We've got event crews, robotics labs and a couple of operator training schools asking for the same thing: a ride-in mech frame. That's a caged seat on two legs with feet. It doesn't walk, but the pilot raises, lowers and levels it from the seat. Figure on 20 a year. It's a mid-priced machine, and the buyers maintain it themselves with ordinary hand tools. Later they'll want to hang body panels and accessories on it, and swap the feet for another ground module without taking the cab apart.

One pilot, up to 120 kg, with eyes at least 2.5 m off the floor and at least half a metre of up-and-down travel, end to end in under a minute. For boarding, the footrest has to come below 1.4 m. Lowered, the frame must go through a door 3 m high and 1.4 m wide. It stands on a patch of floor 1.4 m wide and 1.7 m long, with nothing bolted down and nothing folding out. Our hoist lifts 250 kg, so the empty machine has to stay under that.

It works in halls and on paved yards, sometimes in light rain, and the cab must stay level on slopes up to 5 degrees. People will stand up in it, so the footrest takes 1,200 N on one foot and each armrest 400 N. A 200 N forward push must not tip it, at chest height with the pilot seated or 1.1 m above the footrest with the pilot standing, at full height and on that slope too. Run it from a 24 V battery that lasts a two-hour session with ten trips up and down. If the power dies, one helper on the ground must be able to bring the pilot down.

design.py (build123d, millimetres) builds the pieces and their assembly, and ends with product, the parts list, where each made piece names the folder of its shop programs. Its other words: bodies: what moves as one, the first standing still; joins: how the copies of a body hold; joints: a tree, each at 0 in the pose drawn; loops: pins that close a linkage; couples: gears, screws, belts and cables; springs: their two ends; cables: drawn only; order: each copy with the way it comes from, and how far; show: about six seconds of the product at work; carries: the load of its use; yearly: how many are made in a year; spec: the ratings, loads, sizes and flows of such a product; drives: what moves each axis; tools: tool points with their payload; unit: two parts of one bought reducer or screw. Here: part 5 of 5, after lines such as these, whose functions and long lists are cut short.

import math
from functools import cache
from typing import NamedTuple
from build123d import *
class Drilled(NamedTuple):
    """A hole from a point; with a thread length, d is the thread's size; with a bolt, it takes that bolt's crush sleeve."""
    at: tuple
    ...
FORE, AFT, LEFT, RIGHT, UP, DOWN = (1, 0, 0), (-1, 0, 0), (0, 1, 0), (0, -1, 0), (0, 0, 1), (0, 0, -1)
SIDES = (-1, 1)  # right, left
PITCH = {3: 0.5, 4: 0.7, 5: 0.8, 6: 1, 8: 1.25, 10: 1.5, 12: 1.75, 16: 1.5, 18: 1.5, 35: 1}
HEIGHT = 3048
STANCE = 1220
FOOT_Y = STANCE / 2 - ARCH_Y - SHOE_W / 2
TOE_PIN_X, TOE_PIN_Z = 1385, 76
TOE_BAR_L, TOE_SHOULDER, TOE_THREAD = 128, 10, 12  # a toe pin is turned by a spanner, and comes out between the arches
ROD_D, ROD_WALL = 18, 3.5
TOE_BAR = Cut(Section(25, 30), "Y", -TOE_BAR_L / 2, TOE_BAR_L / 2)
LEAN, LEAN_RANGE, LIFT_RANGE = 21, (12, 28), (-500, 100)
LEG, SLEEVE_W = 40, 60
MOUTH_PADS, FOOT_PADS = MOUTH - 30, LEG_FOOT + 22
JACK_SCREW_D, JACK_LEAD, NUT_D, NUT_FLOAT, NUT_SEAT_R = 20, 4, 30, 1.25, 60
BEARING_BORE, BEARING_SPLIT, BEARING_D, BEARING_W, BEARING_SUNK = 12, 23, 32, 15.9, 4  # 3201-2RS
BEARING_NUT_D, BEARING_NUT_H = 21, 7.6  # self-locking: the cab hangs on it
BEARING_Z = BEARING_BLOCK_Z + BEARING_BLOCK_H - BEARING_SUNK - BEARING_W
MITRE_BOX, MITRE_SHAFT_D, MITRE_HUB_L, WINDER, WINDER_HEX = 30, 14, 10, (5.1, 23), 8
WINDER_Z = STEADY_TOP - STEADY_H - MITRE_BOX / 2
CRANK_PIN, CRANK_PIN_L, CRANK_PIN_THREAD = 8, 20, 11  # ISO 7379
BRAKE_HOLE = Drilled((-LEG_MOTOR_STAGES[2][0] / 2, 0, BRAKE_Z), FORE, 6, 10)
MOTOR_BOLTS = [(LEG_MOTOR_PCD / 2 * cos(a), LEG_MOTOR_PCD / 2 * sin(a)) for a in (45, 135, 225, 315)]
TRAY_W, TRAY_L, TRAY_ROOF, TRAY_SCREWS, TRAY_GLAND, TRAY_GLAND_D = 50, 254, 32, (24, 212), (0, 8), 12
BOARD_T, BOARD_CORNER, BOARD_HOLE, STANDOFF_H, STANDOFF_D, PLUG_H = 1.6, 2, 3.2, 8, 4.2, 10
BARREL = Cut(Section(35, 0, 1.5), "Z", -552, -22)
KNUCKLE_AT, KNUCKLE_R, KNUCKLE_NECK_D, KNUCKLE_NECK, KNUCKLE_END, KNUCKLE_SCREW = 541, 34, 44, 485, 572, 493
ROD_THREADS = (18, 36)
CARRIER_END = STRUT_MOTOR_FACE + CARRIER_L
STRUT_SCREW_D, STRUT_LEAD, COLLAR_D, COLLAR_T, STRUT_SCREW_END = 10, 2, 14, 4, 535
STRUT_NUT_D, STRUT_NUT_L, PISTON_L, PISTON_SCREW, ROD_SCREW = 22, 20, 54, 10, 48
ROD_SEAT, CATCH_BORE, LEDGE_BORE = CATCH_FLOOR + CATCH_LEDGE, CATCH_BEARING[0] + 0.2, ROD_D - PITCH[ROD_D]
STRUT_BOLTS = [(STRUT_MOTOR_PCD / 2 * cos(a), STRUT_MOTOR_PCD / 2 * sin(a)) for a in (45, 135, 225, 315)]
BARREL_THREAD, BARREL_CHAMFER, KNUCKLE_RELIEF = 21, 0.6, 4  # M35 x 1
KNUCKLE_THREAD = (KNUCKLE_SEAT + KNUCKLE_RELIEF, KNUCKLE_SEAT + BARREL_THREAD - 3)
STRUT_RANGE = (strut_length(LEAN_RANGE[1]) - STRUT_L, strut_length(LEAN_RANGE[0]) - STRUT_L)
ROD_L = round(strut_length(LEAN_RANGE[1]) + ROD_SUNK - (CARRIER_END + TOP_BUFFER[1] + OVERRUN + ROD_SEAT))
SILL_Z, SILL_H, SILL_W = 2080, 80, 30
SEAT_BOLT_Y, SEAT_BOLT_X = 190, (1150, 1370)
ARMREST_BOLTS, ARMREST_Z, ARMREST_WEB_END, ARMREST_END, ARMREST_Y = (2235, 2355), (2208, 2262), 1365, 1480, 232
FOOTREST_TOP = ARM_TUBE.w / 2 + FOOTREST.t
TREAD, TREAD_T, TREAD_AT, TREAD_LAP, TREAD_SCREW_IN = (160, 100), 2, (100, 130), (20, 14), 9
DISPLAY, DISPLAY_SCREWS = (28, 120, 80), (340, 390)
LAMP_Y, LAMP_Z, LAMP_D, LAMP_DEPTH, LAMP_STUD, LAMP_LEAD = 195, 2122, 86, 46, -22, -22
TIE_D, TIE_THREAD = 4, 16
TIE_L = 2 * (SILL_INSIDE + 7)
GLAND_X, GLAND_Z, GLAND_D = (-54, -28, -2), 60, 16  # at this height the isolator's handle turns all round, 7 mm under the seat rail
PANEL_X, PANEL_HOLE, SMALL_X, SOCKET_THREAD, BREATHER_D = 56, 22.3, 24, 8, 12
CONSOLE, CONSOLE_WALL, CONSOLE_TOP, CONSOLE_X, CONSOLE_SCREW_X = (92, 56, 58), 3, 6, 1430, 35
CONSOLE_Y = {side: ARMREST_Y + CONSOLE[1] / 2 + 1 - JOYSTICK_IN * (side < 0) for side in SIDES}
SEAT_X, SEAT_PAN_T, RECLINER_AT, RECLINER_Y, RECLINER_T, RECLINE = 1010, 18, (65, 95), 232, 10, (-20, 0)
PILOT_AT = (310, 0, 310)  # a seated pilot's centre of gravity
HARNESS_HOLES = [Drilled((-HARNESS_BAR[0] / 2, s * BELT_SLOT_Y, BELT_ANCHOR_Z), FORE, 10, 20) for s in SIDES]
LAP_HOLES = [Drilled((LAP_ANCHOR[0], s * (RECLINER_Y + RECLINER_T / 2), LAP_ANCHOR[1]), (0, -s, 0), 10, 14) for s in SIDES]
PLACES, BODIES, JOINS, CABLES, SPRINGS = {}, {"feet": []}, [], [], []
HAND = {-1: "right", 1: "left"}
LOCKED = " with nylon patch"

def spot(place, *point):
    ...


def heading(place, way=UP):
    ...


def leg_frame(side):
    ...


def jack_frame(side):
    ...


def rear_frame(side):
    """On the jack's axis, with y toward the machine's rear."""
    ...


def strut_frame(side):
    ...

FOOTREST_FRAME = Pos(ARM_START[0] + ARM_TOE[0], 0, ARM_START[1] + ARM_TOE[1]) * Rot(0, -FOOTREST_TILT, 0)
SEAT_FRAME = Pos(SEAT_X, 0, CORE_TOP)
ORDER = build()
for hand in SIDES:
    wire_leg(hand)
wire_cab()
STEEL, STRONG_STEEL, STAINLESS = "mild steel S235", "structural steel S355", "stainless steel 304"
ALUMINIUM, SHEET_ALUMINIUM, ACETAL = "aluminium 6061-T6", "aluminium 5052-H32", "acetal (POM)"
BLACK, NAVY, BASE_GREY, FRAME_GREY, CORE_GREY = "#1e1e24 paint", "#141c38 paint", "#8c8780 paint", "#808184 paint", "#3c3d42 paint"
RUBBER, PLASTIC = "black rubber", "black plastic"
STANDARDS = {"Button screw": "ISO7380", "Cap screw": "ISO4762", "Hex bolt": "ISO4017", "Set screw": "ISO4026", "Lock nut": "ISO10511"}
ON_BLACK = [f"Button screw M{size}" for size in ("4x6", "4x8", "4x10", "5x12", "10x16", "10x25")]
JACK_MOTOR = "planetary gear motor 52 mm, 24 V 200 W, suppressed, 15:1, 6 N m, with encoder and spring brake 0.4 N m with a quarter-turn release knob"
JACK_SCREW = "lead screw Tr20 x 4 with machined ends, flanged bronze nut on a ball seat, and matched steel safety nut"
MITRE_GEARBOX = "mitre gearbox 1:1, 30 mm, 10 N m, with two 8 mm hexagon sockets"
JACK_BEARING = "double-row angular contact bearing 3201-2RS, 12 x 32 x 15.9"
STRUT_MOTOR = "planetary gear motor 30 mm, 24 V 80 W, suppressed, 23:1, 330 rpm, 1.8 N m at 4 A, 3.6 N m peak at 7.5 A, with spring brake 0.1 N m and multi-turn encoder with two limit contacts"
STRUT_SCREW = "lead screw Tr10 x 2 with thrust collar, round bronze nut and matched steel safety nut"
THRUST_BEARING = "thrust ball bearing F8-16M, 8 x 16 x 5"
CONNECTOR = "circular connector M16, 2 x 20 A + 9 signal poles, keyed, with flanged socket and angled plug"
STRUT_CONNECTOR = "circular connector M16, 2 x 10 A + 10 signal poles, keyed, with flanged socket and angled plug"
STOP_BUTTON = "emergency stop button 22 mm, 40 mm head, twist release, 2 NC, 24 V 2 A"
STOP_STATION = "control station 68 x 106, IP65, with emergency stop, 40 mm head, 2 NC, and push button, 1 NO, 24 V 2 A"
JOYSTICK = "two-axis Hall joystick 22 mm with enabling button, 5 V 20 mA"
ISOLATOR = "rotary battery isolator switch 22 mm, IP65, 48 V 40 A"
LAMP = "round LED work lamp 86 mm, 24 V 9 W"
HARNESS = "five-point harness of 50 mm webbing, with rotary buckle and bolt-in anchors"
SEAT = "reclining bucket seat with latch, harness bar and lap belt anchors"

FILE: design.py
def made(folder, material, finish, **words):
    return {"folder": folder, "material": material, "finish": finish, **words}


def bought(name, grams, finish="steel C45", material="steel C45", **words):
    return {"bought": name, "grams": grams, "finish": finish, "material": material, **words}


def thread(d, z0, z1, male=False, x=0, y=0, pitch=None):
    return {"male": male, "d": d, "pitch": pitch or PITCH[d], "from": [x, y, z0], "to": [x, y, z1]}


def thread_in(hole):
    return {"male": False, "d": hole.d, "pitch": PITCH[hole.d], "from": list(hole.at), "to": list(Vector(hole.at) + Vector(hole.way) * hole.depth)}


def joint(name, kind, on, moves, place, axis, **words):
    return {"name": name, "type": kind, "on": on, "moves": moves, "at": spot(place), "axis": heading(place, axis), **words}


def side_joints(side):
    hand, guide = HAND[side], leg_frame(side) * Pos(0, 0, MOUTH_PADS)
    lift = ("leg right", "cab", guide, UP) if side < 0 else ("cab", "leg left", guide, DOWN)
    return [
        joint(f"lift {hand}", "slide", *lift, range=list(LIFT_RANGE)),
        joint(f"jack screw {hand}", "hinge", f"leg {hand}", f"jack screw {hand}", jack_frame(side) * Pos(0, 0, BEARING_Z), UP),
        joint(f"winder {hand}", "hinge", f"leg {hand}", f"winder {hand}", rear_frame(side) * Pos(0, WINDER[0], WINDER_Z), LEFT),
        joint(f"strut pin {hand}", "hinge", f"leg {hand}", f"barrel {hand}", strut_frame(side), LEFT),
        joint(f"strut {hand}", "slide", f"barrel {hand}", f"rod {hand}", strut_frame(side) * Pos(0, 0, -KNUCKLE_AT), DOWN, range=[round(end, 1) for end in STRUT_RANGE], after=CAB_DOWN),
        joint(f"strut screw {hand}", "hinge", f"barrel {hand}", f"strut screw {hand}", strut_frame(side) * Pos(0, 0, -CARRIER_END), UP),
    ]


def both(joint_name, value):
    return {f"{joint_name} {hand}": value for hand in HAND.values()}


NECK_THREAD, RING_THREAD = [thread(22, -13, -0.5, True, pitch=1.5)], [thread(22, -6, 0, pitch=1.5)]
NUMBERED = list(enumerate(HAND.values(), 1))
CAB_DOWN = both("lift", LIFT_RANGE[0])

product = {
    "name": "Modular ride-in mech frame",
    "yearly": 20,
    "pieces": {
        "Side rail": made("side_rail", STEEL, BASE_GREY),
        "Centre rail": made("centre_rail", STEEL, BASE_GREY),
        "Heel cross": made("heel_cross", STEEL, BASE_GREY),
        "Heel weight": made("heel_weight", STEEL, BASE_GREY),
        "Ankle cross": made("ankle_cross", STEEL, BASE_GREY),
        "Toe cross": made("toe_cross", STEEL, BASE_GREY),
        "Tube nut": made("tube_nut", STEEL, BASE_GREY),
        "Ankle lug": made("ankle_lug", STRONG_STEEL, BASE_GREY),
        "Strut anchor": made("strut_anchor", STEEL, BASE_GREY),
        "Anchor rib": made("anchor_rib", STEEL, BASE_GREY),
        "Arch top": made("arch_top", STEEL, BLACK),
        "Arch side": made("arch_side", STEEL, BLACK),
        "Toe shoe": made("toe_shoe", STEEL, BLACK),
        "Toe ramp": made("toe_ramp", STEEL, BLACK),
        "Shoe cheek": made("shoe_cheek", STEEL, BLACK),
        "Shoe rib": made("shoe_rib", STEEL, BLACK),
        "Toe pad": made("toe_pad", "rubber NR", RUBBER),
        "Heel pad": made("heel_pad", "rubber NR", RUBBER),
        "Heel block": made("heel_block", ALUMINIUM, BLACK),
        "Shin": made("shin", ALUMINIUM, ALUMINIUM),
        "Sleeve": made("sleeve", ALUMINIUM, BLACK),
        "Jack housing": made("jack_housing", ALUMINIUM, BLACK),
        "Left jack housing": made("left_jack_housing", ALUMINIUM, BLACK),
        "Hatch": made("hatch", SHEET_ALUMINIUM, BLACK),
        "Hatch gasket": made("hatch_gasket", "rubber NBR", RUBBER),
        "Conduit": made("conduit", ALUMINIUM, ALUMINIUM),
        "Strut lug": made("strut_lug", ALUMINIUM, BLACK),
        "Short cover": made("short_cover", SHEET_ALUMINIUM, ALUMINIUM),
        "Long cover": made("long_cover", SHEET_ALUMINIUM, ALUMINIUM),
        "Window guard": made("window_guard", "PC", "clear"),
        "Inner leg": made("inner_leg", STRONG_STEEL, "zinc steel"),
        "Crush sleeve": made("crush_sleeve", STAINLESS, STAINLESS),
        "Wear pad": made("wear_pad", ACETAL, "white plastic"),
        "Mouth wiper": made("mouth_wiper", "rubber NBR", RUBBER),
        "Yoke": made("yoke", ALUMINIUM, ALUMINIUM),
        "Bearing block": made("bearing_block", ALUMINIUM, ALUMINIUM),
        "Steady block": made("steady_block", ALUMINIUM, ALUMINIUM),
        "Motor spacer": made("motor_spacer", ALUMINIUM, ALUMINIUM),
        "Jack coupling": made("jack_coupling", "steel C45", "blackened steel"),
        "Buffer": made("buffer", "TPU", RUBBER),
        "Top buffer": made("top_buffer", "TPU", RUBBER),
        "End buffer": made("end_buffer", "TPU", RUBBER),
        "Cable clamp": made("cable_clamp", ACETAL, "white plastic"),
        "Board tray": made("board_tray", SHEET_ALUMINIUM, ALUMINIUM),
        "Leg board": made("leg_board", "FR4", "green plastic"),
        "Crank arm": made("crank_arm", STEEL, BLACK),
        "Crank key": made("crank_key", STRONG_STEEL, BLACK),
        "Crank bar": made("crank_bar", ALUMINIUM, ALUMINIUM),
        "Strut head": made("strut_head", ALUMINIUM, BLACK),
        "Strut barrel": made("strut_barrel", STEEL, BLACK, threads=[thread(BARREL.section.w, BARREL.start, BARREL.start + BARREL_THREAD, True)]),
        "Thrust carrier": made("thrust_carrier", ALUMINIUM, ALUMINIUM),
        "Strut coupling": made("strut_coupling", "steel C45", "blackened steel"),
        "Piston": made("piston", "brass C360", "brass C360", threads=[thread(ROD_D, -ROD_SEAT, -PISTON_L)]),
        "Strut rod": made("strut_rod", "steel C45", "chrome", threads=[thread(ROD_D, 0, -ROD_THREADS[0], True), thread(ROD_D, -ROD_L, ROD_THREADS[1] - ROD_L, True)]),
        "Knuckle": made("knuckle", ALUMINIUM, BLACK, threads=[thread(BARREL.section.w, *KNUCKLE_THREAD)]),
        "Toe bar": made("toe_bar", STEEL, "zinc steel", threads=[thread(ROD_D, TOE_BAR.section.w / 2, -TOE_BAR.section.w / 2)]),
        "Hip socket": made("hip_socket", STEEL, FRAME_GREY),
        "Hip cap": made("hip_cap", STEEL, FRAME_GREY),
        "Hip plate": made("hip_plate", STEEL, FRAME_GREY),
        "Post": made("post", STEEL, FRAME_GREY),
        "Hanger": made("hanger", STEEL, FRAME_GREY),
        "Core cross": made("core_cross", STRONG_STEEL, CORE_GREY),
        "Core stub": made("core_stub", STEEL, CORE_GREY),
        "Core nut": made("core_nut", STEEL, CORE_GREY),
        "Seat rail": made("seat_rail", STEEL, CORE_GREY),
        "Footrest arm": made("footrest_arm", STRONG_STEEL, CORE_GREY),
        "Arm plate": made("arm_plate", STRONG_STEEL, CORE_GREY),
        "Footrest": made("footrest", STEEL, NAVY),
        "Footrest rim": made("footrest_rim", STEEL, NAVY),
        "Footrest rib": made("footrest_rib", STEEL, NAVY),
        "Tread plate": made("tread_plate", SHEET_ALUMINIUM, "#77787c paint"),
        "Left armrest": made("left_armrest", STRONG_STEEL, FRAME_GREY),
        "Right armrest": made("right_armrest", STRONG_STEEL, FRAME_GREY),
        "Console": made("console", "PA12", PLASTIC),
        "Sill": made("sill", ALUMINIUM, ALUMINIUM),
        "Nut strip": made("nut_strip", STEEL, "zinc steel"),
        "Front beam": made("front_beam", ALUMINIUM, ALUMINIUM),
        "Corner bracket": made("corner_bracket", SHEET_ALUMINIUM, ALUMINIUM),
        "End bracket": made("end_bracket", SHEET_ALUMINIUM, ALUMINIUM),
        "Lower pillar": made("lower_pillar", STEEL, FRAME_GREY),
        "Upper pillar": made("upper_pillar", STEEL, FRAME_GREY),
        "Pillar cap": made("pillar_cap", STEEL, FRAME_GREY),
        "Rear pillar": made("rear_pillar", STEEL, FRAME_GREY),
        "Pillar collar": made("pillar_collar", STEEL, FRAME_GREY),
        "Roof rail": made("roof_rail", STEEL, FRAME_GREY),
        "Roof bar": made("roof_bar", STAINLESS, STAINLESS),
        "Roof bracket": made("roof_bracket", STAINLESS, STAINLESS),
        "Brace": made("brace", STAINLESS, STAINLESS),
        "Stay": made("stay", ALUMINIUM, ALUMINIUM),
        "Frame sleeve M10": made("frame_sleeve_m10", STEEL, FRAME_GREY),
        "Frame sleeve M8": made("frame_sleeve_m8", STEEL, FRAME_GREY),
        "Arm sleeve M8": made("arm_sleeve_m8", STEEL, CORE_GREY),
        "Beam sleeve M8": made("beam_sleeve_m8", ALUMINIUM, ALUMINIUM),
        "Brace sleeve M8": made("brace_sleeve_m8", STAINLESS, STAINLESS),
        "Tie": made("tie", STAINLESS, STAINLESS, threads=[{"male": True, "d": TIE_D, "pitch": PITCH[TIE_D], "from": [0, s * TIE_L / 2, 0], "to": [0, s * (TIE_L / 2 - TIE_THREAD), 0]} for s in SIDES]),
        "Box": made("box", SHEET_ALUMINIUM, BLACK),
        "Right box end": made("right_box_end", SHEET_ALUMINIUM, BLACK),
        "Left box end": made("left_box_end", SHEET_ALUMINIUM, BLACK),
        "Box rim": made("box_rim", SHEET_ALUMINIUM, BLACK),
        "Box ear": made("box_ear", SHEET_ALUMINIUM, BLACK),
        "Box gasket": made("box_gasket", "rubber NBR", RUBBER),
        "Box lid": made("box_lid", SHEET_ALUMINIUM, BLACK),
        "Control board": made("control_board", "FR4", "green plastic"),
        "Jack motor": bought(JACK_MOTOR, 2060, "blackened steel", threads=[*[thread(5, 0, 10, x=x, y=y) for x, y in MOTOR_BOLTS], thread_in(BRAKE_HOLE)]),
        "Jack motor shaft": bought(JACK_MOTOR, 36),
        "Jack screw": bought(JACK_SCREW, 1450, threads=[thread(BEARING_BORE, BEARING_W + 9, BEARING_W - 1, True, pitch=1)]),
        "Jack nut": bought(JACK_SCREW, 240, "phosphor bronze", "phosphor bronze"),
        "Safety nut": bought(JACK_SCREW, 125),
        "Nut seat": bought(JACK_SCREW, 14),
        "Nut dowel": {"bought": "ISO2338 6x10"},
        "Shin dowel": {"bought": "ISO2338 6x20"},
        "Brake knob": bought("screw-in release knob M6 for a spring brake", 20, "#c0281e plastic", threads=[thread(6, -SLEEVE_W / 2 - BRAKE_HOLE.at[0], -SLEEVE_W / 2 - BRAKE_HOLE.at[0] - 8, True)]),
        "Mitre gearbox": bought(MITRE_GEARBOX, 110, "zinc steel", "zinc"),
        "Mitre hub": bought(MITRE_GEARBOX, 7),
        "Winding shaft": bought(MITRE_GEARBOX, 16),
        "Crank pin": bought("shoulder screw 8 x 20, M6, ISO 7379, 12.9", 15, "blackened steel", threads=[thread(6, 0, -CRANK_PIN_THREAD, True)]),
        "Crank magnet": {"bought": "MAGNET 20x5"},
        "Sensing pad": bought("pressure-sensitive safety bumper 56 x 56 x 8, normally closed, 24 V 0.1 A", 25, RUBBER, "rubber NBR"),
        "Height switch": bought("magnetic safety switch 26 x 36 x 13, 2 NO, closes within 12 mm, 24 V 0.4 A", 30, PLASTIC, "PBT-GF30"),
        "Tilt switch": bought("two-channel safety tilt switch, set to open half a degree forward of level, 2 relay contacts, 24 V 30 mA", 70, PLASTIC, "PBT-GF30"),
        "Bearing outer ring": bought(JACK_BEARING, 38),
        "Bearing inner ring": bought(JACK_BEARING, 20),
        "Bearing nut": bought("self-locking slotted shaft nut GUK M12 x 1", 12, threads=[thread(BEARING_BORE, 0, BEARING_NUT_H, pitch=1)]),
        "Steady bush": bought("wrapped bush 12 x 14 x 12", 4, "phosphor bronze", "phosphor bronze"),
        "Ankle bush": bought("flanged sintered bronze bush 20 x 26 x 15", 28, "phosphor bronze", "sintered bronze"),
        "Eye bush": bought("flanged composite bush 12 x 14 x 7, flange 20", 3, "phosphor bronze", "phosphor bronze"),

        "Ankle pin": bought("flag pin 20 f7 x 68, hardened and plated", 195, "zinc steel", "alloy steel 42CrMo4"),
        "Load pin": bought("load measuring pin 12 mm with flag, 5 kN, 0.5 to 4.5 V, 5 V 10 mA", 80, STAINLESS, STAINLESS),
        "Length sensor": bought("magnetostrictive length sensor, flat profile 30 x 10, 24 V 40 mA, 0 to 10 V", 600, ALUMINIUM, ALUMINIUM),
        "Magnet": {"bought": "MAGNET 10x3"},
        "Limit switch": bought("flat inductive limit switch, 4 mm on all metals, 24 V 10 mA, NPN, normally closed", 4, PLASTIC, "PBT-GF30"),
        "Coiled cable": bought("coiled PUR cable 9 mm, 2 x 1.5 + 9 x 0.25 mm2, 234 closed, 930 extended", 330, RUBBER, "TPU"),
        "Trunk inlet": bought(CONNECTOR, 20, "chrome", "zinc"),
        "Trunk plug": bought(CONNECTOR, 35, PLASTIC, "zinc"),
        "Strut inlet": bought(STRUT_CONNECTOR, 20, PLASTIC, "zinc"),
        "Strut plug": bought(STRUT_CONNECTOR, 35, PLASTIC, "zinc"),
        "Sensor gland": {"bought": "GLAND M12"},
        "Sensor gland nut": bought("gland lock nut M12 x 1.5", 1, PLASTIC, "PA6", threads=[thread(TRAY_GLAND_D, 0, 5, pitch=1.5)]),
        "Jack plug": bought("nylon tube end plug 60 x 60", 18, PLASTIC, "PA6"),
        "Frame plug": bought("tube end plug 40 x 40", 8, PLASTIC, "HDPE"),
        "Cage plug": bought("tube end plug 40 x 40 x 1.5", 8, PLASTIC, "HDPE"),
        "Leg plug": bought("tube end plug 40 x 40 x 3 with rounded head", 9, PLASTIC, "HDPE"),
        "Pillar boot": bought("cap over tube 40 x 40", 11, PLASTIC, "TPE"),
        "Strut motor": bought(STRUT_MOTOR, 500, "blackened steel", threads=[thread(3, 0, 9, x=x, y=y) for x, y in STRUT_BOLTS]),
        "Strut motor shaft": bought(STRUT_MOTOR, 13),
        "Strut screw": bought(STRUT_SCREW, 170),
        "Strut nut": bought(STRUT_SCREW, 52, "phosphor bronze", "phosphor bronze"),
        "Strut safety nut": bought(STRUT_SCREW, 9),
        "Catch bearing": bought("thrust ball bearing F10-18M, 10 x 18 x 5.5", 5),
        "Thrust race": bought(THRUST_BEARING, 3),
        "Thrust washer": bought(THRUST_BEARING, 1),
        "Guide bush": bought("wrapped bush 18 x 20 x 15", 6, "phosphor bronze", "phosphor bronze"),
        "Scraper": bought("rod scraper 18 x 26 x 5", 2, RUBBER, "rubber NBR"),
        "Jam nut": bought("thin nut M18 x 1.5, ISO 8675", 27, "zinc steel", threads=[thread(ROD_D, 0, ROD_D / 2)]),
        "Toe pin": bought("hexagon-head shoulder bolt 12 x 10, M10 x 12, 10.9, with nylon patch", 28, "zinc steel", threads=[thread(10, -TOE_SHOULDER, -TOE_SHOULDER - TOE_THREAD, True)]),
        "Stop station": bought(STOP_STATION, 190, PLASTIC, "PC"),
        "Station button": bought(STOP_STATION, 20, "#c0281e plastic", "PC"),
        "Lowering button": bought(STOP_STATION, 5, "white plastic", "PC"),
        "Stop button": bought(STOP_BUTTON, 30, "#c0281e plastic", "PC", threads=NECK_THREAD),
        "Stop block": bought(STOP_BUTTON, 35, PLASTIC, "PC", threads=RING_THREAD),
        "Joystick": bought(JOYSTICK, 90, PLASTIC, "PA6", threads=NECK_THREAD),
        "Joystick base": bought(JOYSTICK, 50, PLASTIC, "PA6", threads=RING_THREAD),
        "Isolator": bought(ISOLATOR, 25, PLASTIC, "PA6", threads=NECK_THREAD),
        "Isolator block": bought(ISOLATOR, 60, PLASTIC, "PA6", threads=RING_THREAD),
        "Display": bought("CAN display 4.3 inch, 24 V 3 W", 320, PLASTIC, "PC", threads=[thread_in(Drilled((0, 0, z - sum(DISPLAY_SCREWS) / 2), RIGHT, 5, 12)) for z in DISPLAY_SCREWS]),
        "Lamp": bought(LAMP, 280, BLACK, "aluminium A380", threads=[thread(8, -SILL_W - 12, 8 - SILL_W, True, y=LAMP_STUD)]),
        "Lamp lens": bought(LAMP, 25, "#30343a plastic", "PC"),
        "Battery": bought("lithium battery in a hard case with mounting ears, 25 V 10 Ah, 40 A, with protection, thermistor, fused charging lead and keyed XT60 plug", 1400, "#27406e plastic", "ABS"),
        "Gland": {"bought": "GLAND M16"},
        "Gland seal": bought("sealing washer for an M16 gland, 16 x 20 x 1", 0.2, RUBBER, "rubber NBR"),
        "Gland nut": bought("gland lock nut M16 x 1.5", 2, PLASTIC, "PA6", threads=[thread(GLAND_D, 0, 5)]),
        "Breather": bought("membrane breather plug M12 x 1.5, IP67", 3, PLASTIC, "PA6", threads=[thread(BREATHER_D, 0, -7, True, pitch=1.5)]),
        "Ear washer": bought("thick washer DIN 7349 M6, 17 x 3", 5, "zinc steel"),
        "Battery stud": {"bought": "STUD M4x12"},
        "Blind standoff": bought("blind clinch standoff M3, 8 long, for a 4.2 mm hole", 0.8, "zinc steel", threads=[thread(3, STANDOFF_H, STANDOFF_H - 4)]),
        "Cable bush": bought("nylon push-in bush for an 11 mm hole, 5 long", 0.3, PLASTIC, "PA6"),
        "Long cable bush": bought("nylon push-in bush for an 11 mm hole, 14 long", 0.7, PLASTIC, "PA6"),
        "Housing bush": bought("nylon push-in bush for a 13 mm hole, 3 long", 0.3, PLASTIC, "PA6"),
        "Hole plug": bought("shallow snap-in blanking plug for a 13 mm hole in a 3 mm wall, 4.8 deep", 0.5, PLASTIC, "PA6"),
        "Cable clip": bought("nylon P-clip 9 mm, 10 wide, M4, black", 0.8, PLASTIC, "PA6"),
        "Clinch nut": {"bought": "CLINCH M4"},
        "Charging socket": bought("sealed panel socket 5.5 x 2.1, IP67, M8 x 1, 30 V 5 A", 5, PLASTIC, "PBT-GF30", threads=[thread(SOCKET_THREAD, 0, -8, True, pitch=1)]),
        "Socket nut": {"bought": "ISO4035 M8x1"},
        "Standoff": {"bought": "STANDOFF M3x8"},
        "Stay spacer": bought("aluminium spacer 9 x 15 x 25", 8, ALUMINIUM, ALUMINIUM),
        "Seat cushion": bought(SEAT, 6000, "#171c2a plastic", STEEL, threads=[*[thread(8, 0, 17, x=x - SEAT_X, y=s * SEAT_BOLT_Y) for s in SIDES for x in SEAT_BOLT_X], *map(thread_in, LAP_HOLES)]),
        "Backrest": bought(SEAT, 7000, "#1d1e24 plastic", STEEL, threads=[thread_in(hole) for hole in HARNESS_HOLES]),
        "Shoulder strap": bought(HARNESS, 110, "#9a9ca0 plastic", "fabric"),
        "Lap belt": bought(HARNESS, 110, "#9a9ca0 plastic", "fabric"),
        "Buckle": bought(HARNESS, 380, "chrome"),
        "Belt plate": bought(HARNESS, 45, "zinc steel"),
        "Weld nut": bought("weld nut M10, DIN 929", 10, BLACK, STEEL, threads=[thread(10, 0, 8)]),
        "Hip washer": bought("wedge-locking washer pair M12, 13 x 19.5 x 2", 3, "zinc steel"),
        "Console screw": {"bought": "TAPPING 4.2x16"},
        **{name: {"bought": name.removesuffix(LOCKED).replace(kind, standard), "finish": "blackened steel" if name.removesuffix(LOCKED) in ON_BLACK else "zinc steel"}
           for name in PLACES for kind, standard in STANDARDS.items() if name.startswith(kind)},
    },
    "bodies": BODIES,
    "joins": JOINS,
    # The two feet are separate, and only the floor makes them one body. Both jacks run in step, and so do both struts: the controller
    # compares the two sides' sensors, stops both when either meets a limit, and drops the stop relays at 3 mm of difference or on a fault.
    # The ankle's range levels the cab on a slope, and dips it for boarding. While the legs lean more than 21.5 degrees from the plumb line
    # and the cab is not right down, raising and forward lean are blocked; lowering and leaning back always work, and clear the block.
    # Under a quarter of the battery's charge the controller raises no more. A helper lowers the cab with the ground station's button,
    # or with no power by the twin crank.
    # With 120 kg seated / standing on a tread, and the legs' sag (1.0 / 1.6 degrees at full height), the machine has this restoring moment
    # about the toes' edge, and tips under this push at the chest / 1.1 m above the tread, where 200 N is asked:
    #   flat floor, full height, level: 1650 / 1200 N m, 680 / 400 N; at the tilt switch's limit: 1610 / 1160 N m, 670 / 380 N
    #   the same limit on a 5 degree downslope: 1570 / 1120 N m, 620 / 360 N; right down, 28 degrees: 1660 / 1290 N m, 950 / 560 N
    "joints": [
        joint("ankle", "hinge", "feet", "leg right", leg_frame(-1), LEFT, range=[end - LEAN for end in LEAN_RANGE], after=CAB_DOWN),
        *side_joints(-1),
        *side_joints(1),
        joint("recline", "hinge", "cab", "backrest", SEAT_FRAME * Pos(RECLINER_AT[0], 0, RECLINER_AT[1]), LEFT, range=list(RECLINE), holds_by=["Seat cushion-1", "Backrest-1"]),
    ],
    "loops": [
        {"between": ["leg left", "feet"], "at": spot(leg_frame(1)), "axis": list(LEFT)},
        *[{"between": [f"rod {HAND[s]}", "feet"], "at": [TOE_PIN_X, s * FOOT_Y, TOE_PIN_Z], "axis": list(LEFT)} for s in SIDES],
    ],
    "couples": [
        *[{"follows": f"jack screw {hand}", "drive": f"lift {hand}", "ratio": -360 / JACK_LEAD, "between": [f"Jack screw-{n}", f"Jack nut-{n}"], "unit": True} for n, hand in NUMBERED],
        *[{"follows": f"winder {hand}", "drive": f"jack screw {hand}", "ratio": -1, "between": [f"Winding shaft-{n}", f"Mitre hub-{n}"], "unit": True} for n, hand in NUMBERED],
        *[{"follows": f"strut screw {hand}", "drive": f"strut {hand}", "ratio": 360 / STRUT_LEAD, "between": [f"Strut screw-{n}", f"Strut nut-{n}"], "unit": True} for n, hand in NUMBERED],
    ],
    "drives": [
        *[{"joint": f"lift {hand}", "by": [f"Jack motor-{n}", f"Jack motor shaft-{n}"], "rated": 3000, "peak": 3300, "speed": 13, "brake": True} for n, hand in NUMBERED],
        *[{"joint": f"strut {hand}", "by": [f"Strut motor-{n}", f"Strut motor shaft-{n}"], "rated": 1600, "peak": 3000, "speed": 11, "brake": True} for n, hand in NUMBERED],
    ],
    "springs": SPRINGS,  # the coiled cables, which stretch with the legs and carry no load
    # Rails. Battery, 25 V, 40 A at most: isolator, then the control board's 30 A fuse. It is charged through the socket in the box's side.
    #   Motor rail, 24 V, 22 A peak: two stop relays in series, then a 15 A fuse and 1.5 mm2 in the trunk for each leg. Lift and lean take
    #   turns, so a leg draws 10.6 A at most. Each leg board fuses its brakes' feed with 1 A.
    #   Logic rail, 24 V, 2 A, fused: display, lamps (0.8 A, on a switch of the control board), and 0.25 mm2 in each trunk.
    #   5 V and 3.3 V, 0.3 A: made on each board from the logic rail. 12 V for the gate drivers: made on each leg board from the motor rail.
    # Relay coils: each stop button has one contact in the plus of the first coil and one in the minus of the second. No single short or stuck
    #   contact holds both relays in; the controller reads both lines, and does not arm while they disagree. With the relays out, all four brakes set.
    # Tilt switch and height switch, in parallel, switch a plus and a minus line that run to both leg boards. There they open the gates for
    #   raising and forward lean only; the controller reads these lines too, and does not raise while they disagree.
    # Control board: attitude sensor on board; joystick, stop button and display by their own leads; CAN to both leg boards in the trunks.
    # Leg board: jack motor (10 A peak) and strut motor (7.5 A peak) each on a bridge with a shunt, their brakes (0.4 and 0.2 A) each on a switch;
    #   inputs for both encoders, the limit switches of jack and strut, the length sensor and the load pin, which reads the strut's force and so
    #   the tipping moment. The sensing pad shuts the gate for lowering. The ground station's stop and lowering buttons are looped through the
    #   left board, and tilt and height switch through the right one.
    # Sockets: those with 24 V are JST XH, those with 5 V or less JST PH, and on one board no two of different use have the same number of ways.
    "cables": CABLES,
    "tools": [{"on": "Seat cushion-1", "at": spot(SEAT_FRAME, *PILOT_AT), "payload_kg": 120}],
    "carries": [{"on": ["Seat cushion-1"], "newtons": 1200}],
    "order": ORDER,
    "show": [
        {"move": CAB_DOWN, "seconds": 1.3},
        {"light": True, "seconds": 0.5},
        {"move": both("strut", -100), "seconds": 1},
        {"move": both("strut", 120), "seconds": 1.4},
        {"move": both("lift", LIFT_RANGE[1]), "seconds": 1.3},
        {"move": both("strut", 0), "seconds": 0.8},
        {"move": both("lift", 0), "seconds": 0.4},
    ],
    "spec": {"size": [None, STANCE, HEIGHT], "grams": 190000, "volts": 24,
             "loads": [{"on": "Footrest-1", "newtons": 1200, "way": list(DOWN), "at": spot(FOOTREST_FRAME, TREAD_AT[0], TREAD_AT[1] - TREAD[1] / 2, FOOTREST_TOP)},
                       {"on": "Left armrest-1", "newtons": 400, "way": list(DOWN), "at": [CONSOLE_X, CONSOLE_Y[1], ARMREST_Z[1]]},
                       {"on": "Right armrest-1", "newtons": 400, "way": list(DOWN), "at": [CONSOLE_X, -CONSOLE_Y[-1], ARMREST_Z[1]]}]},
}
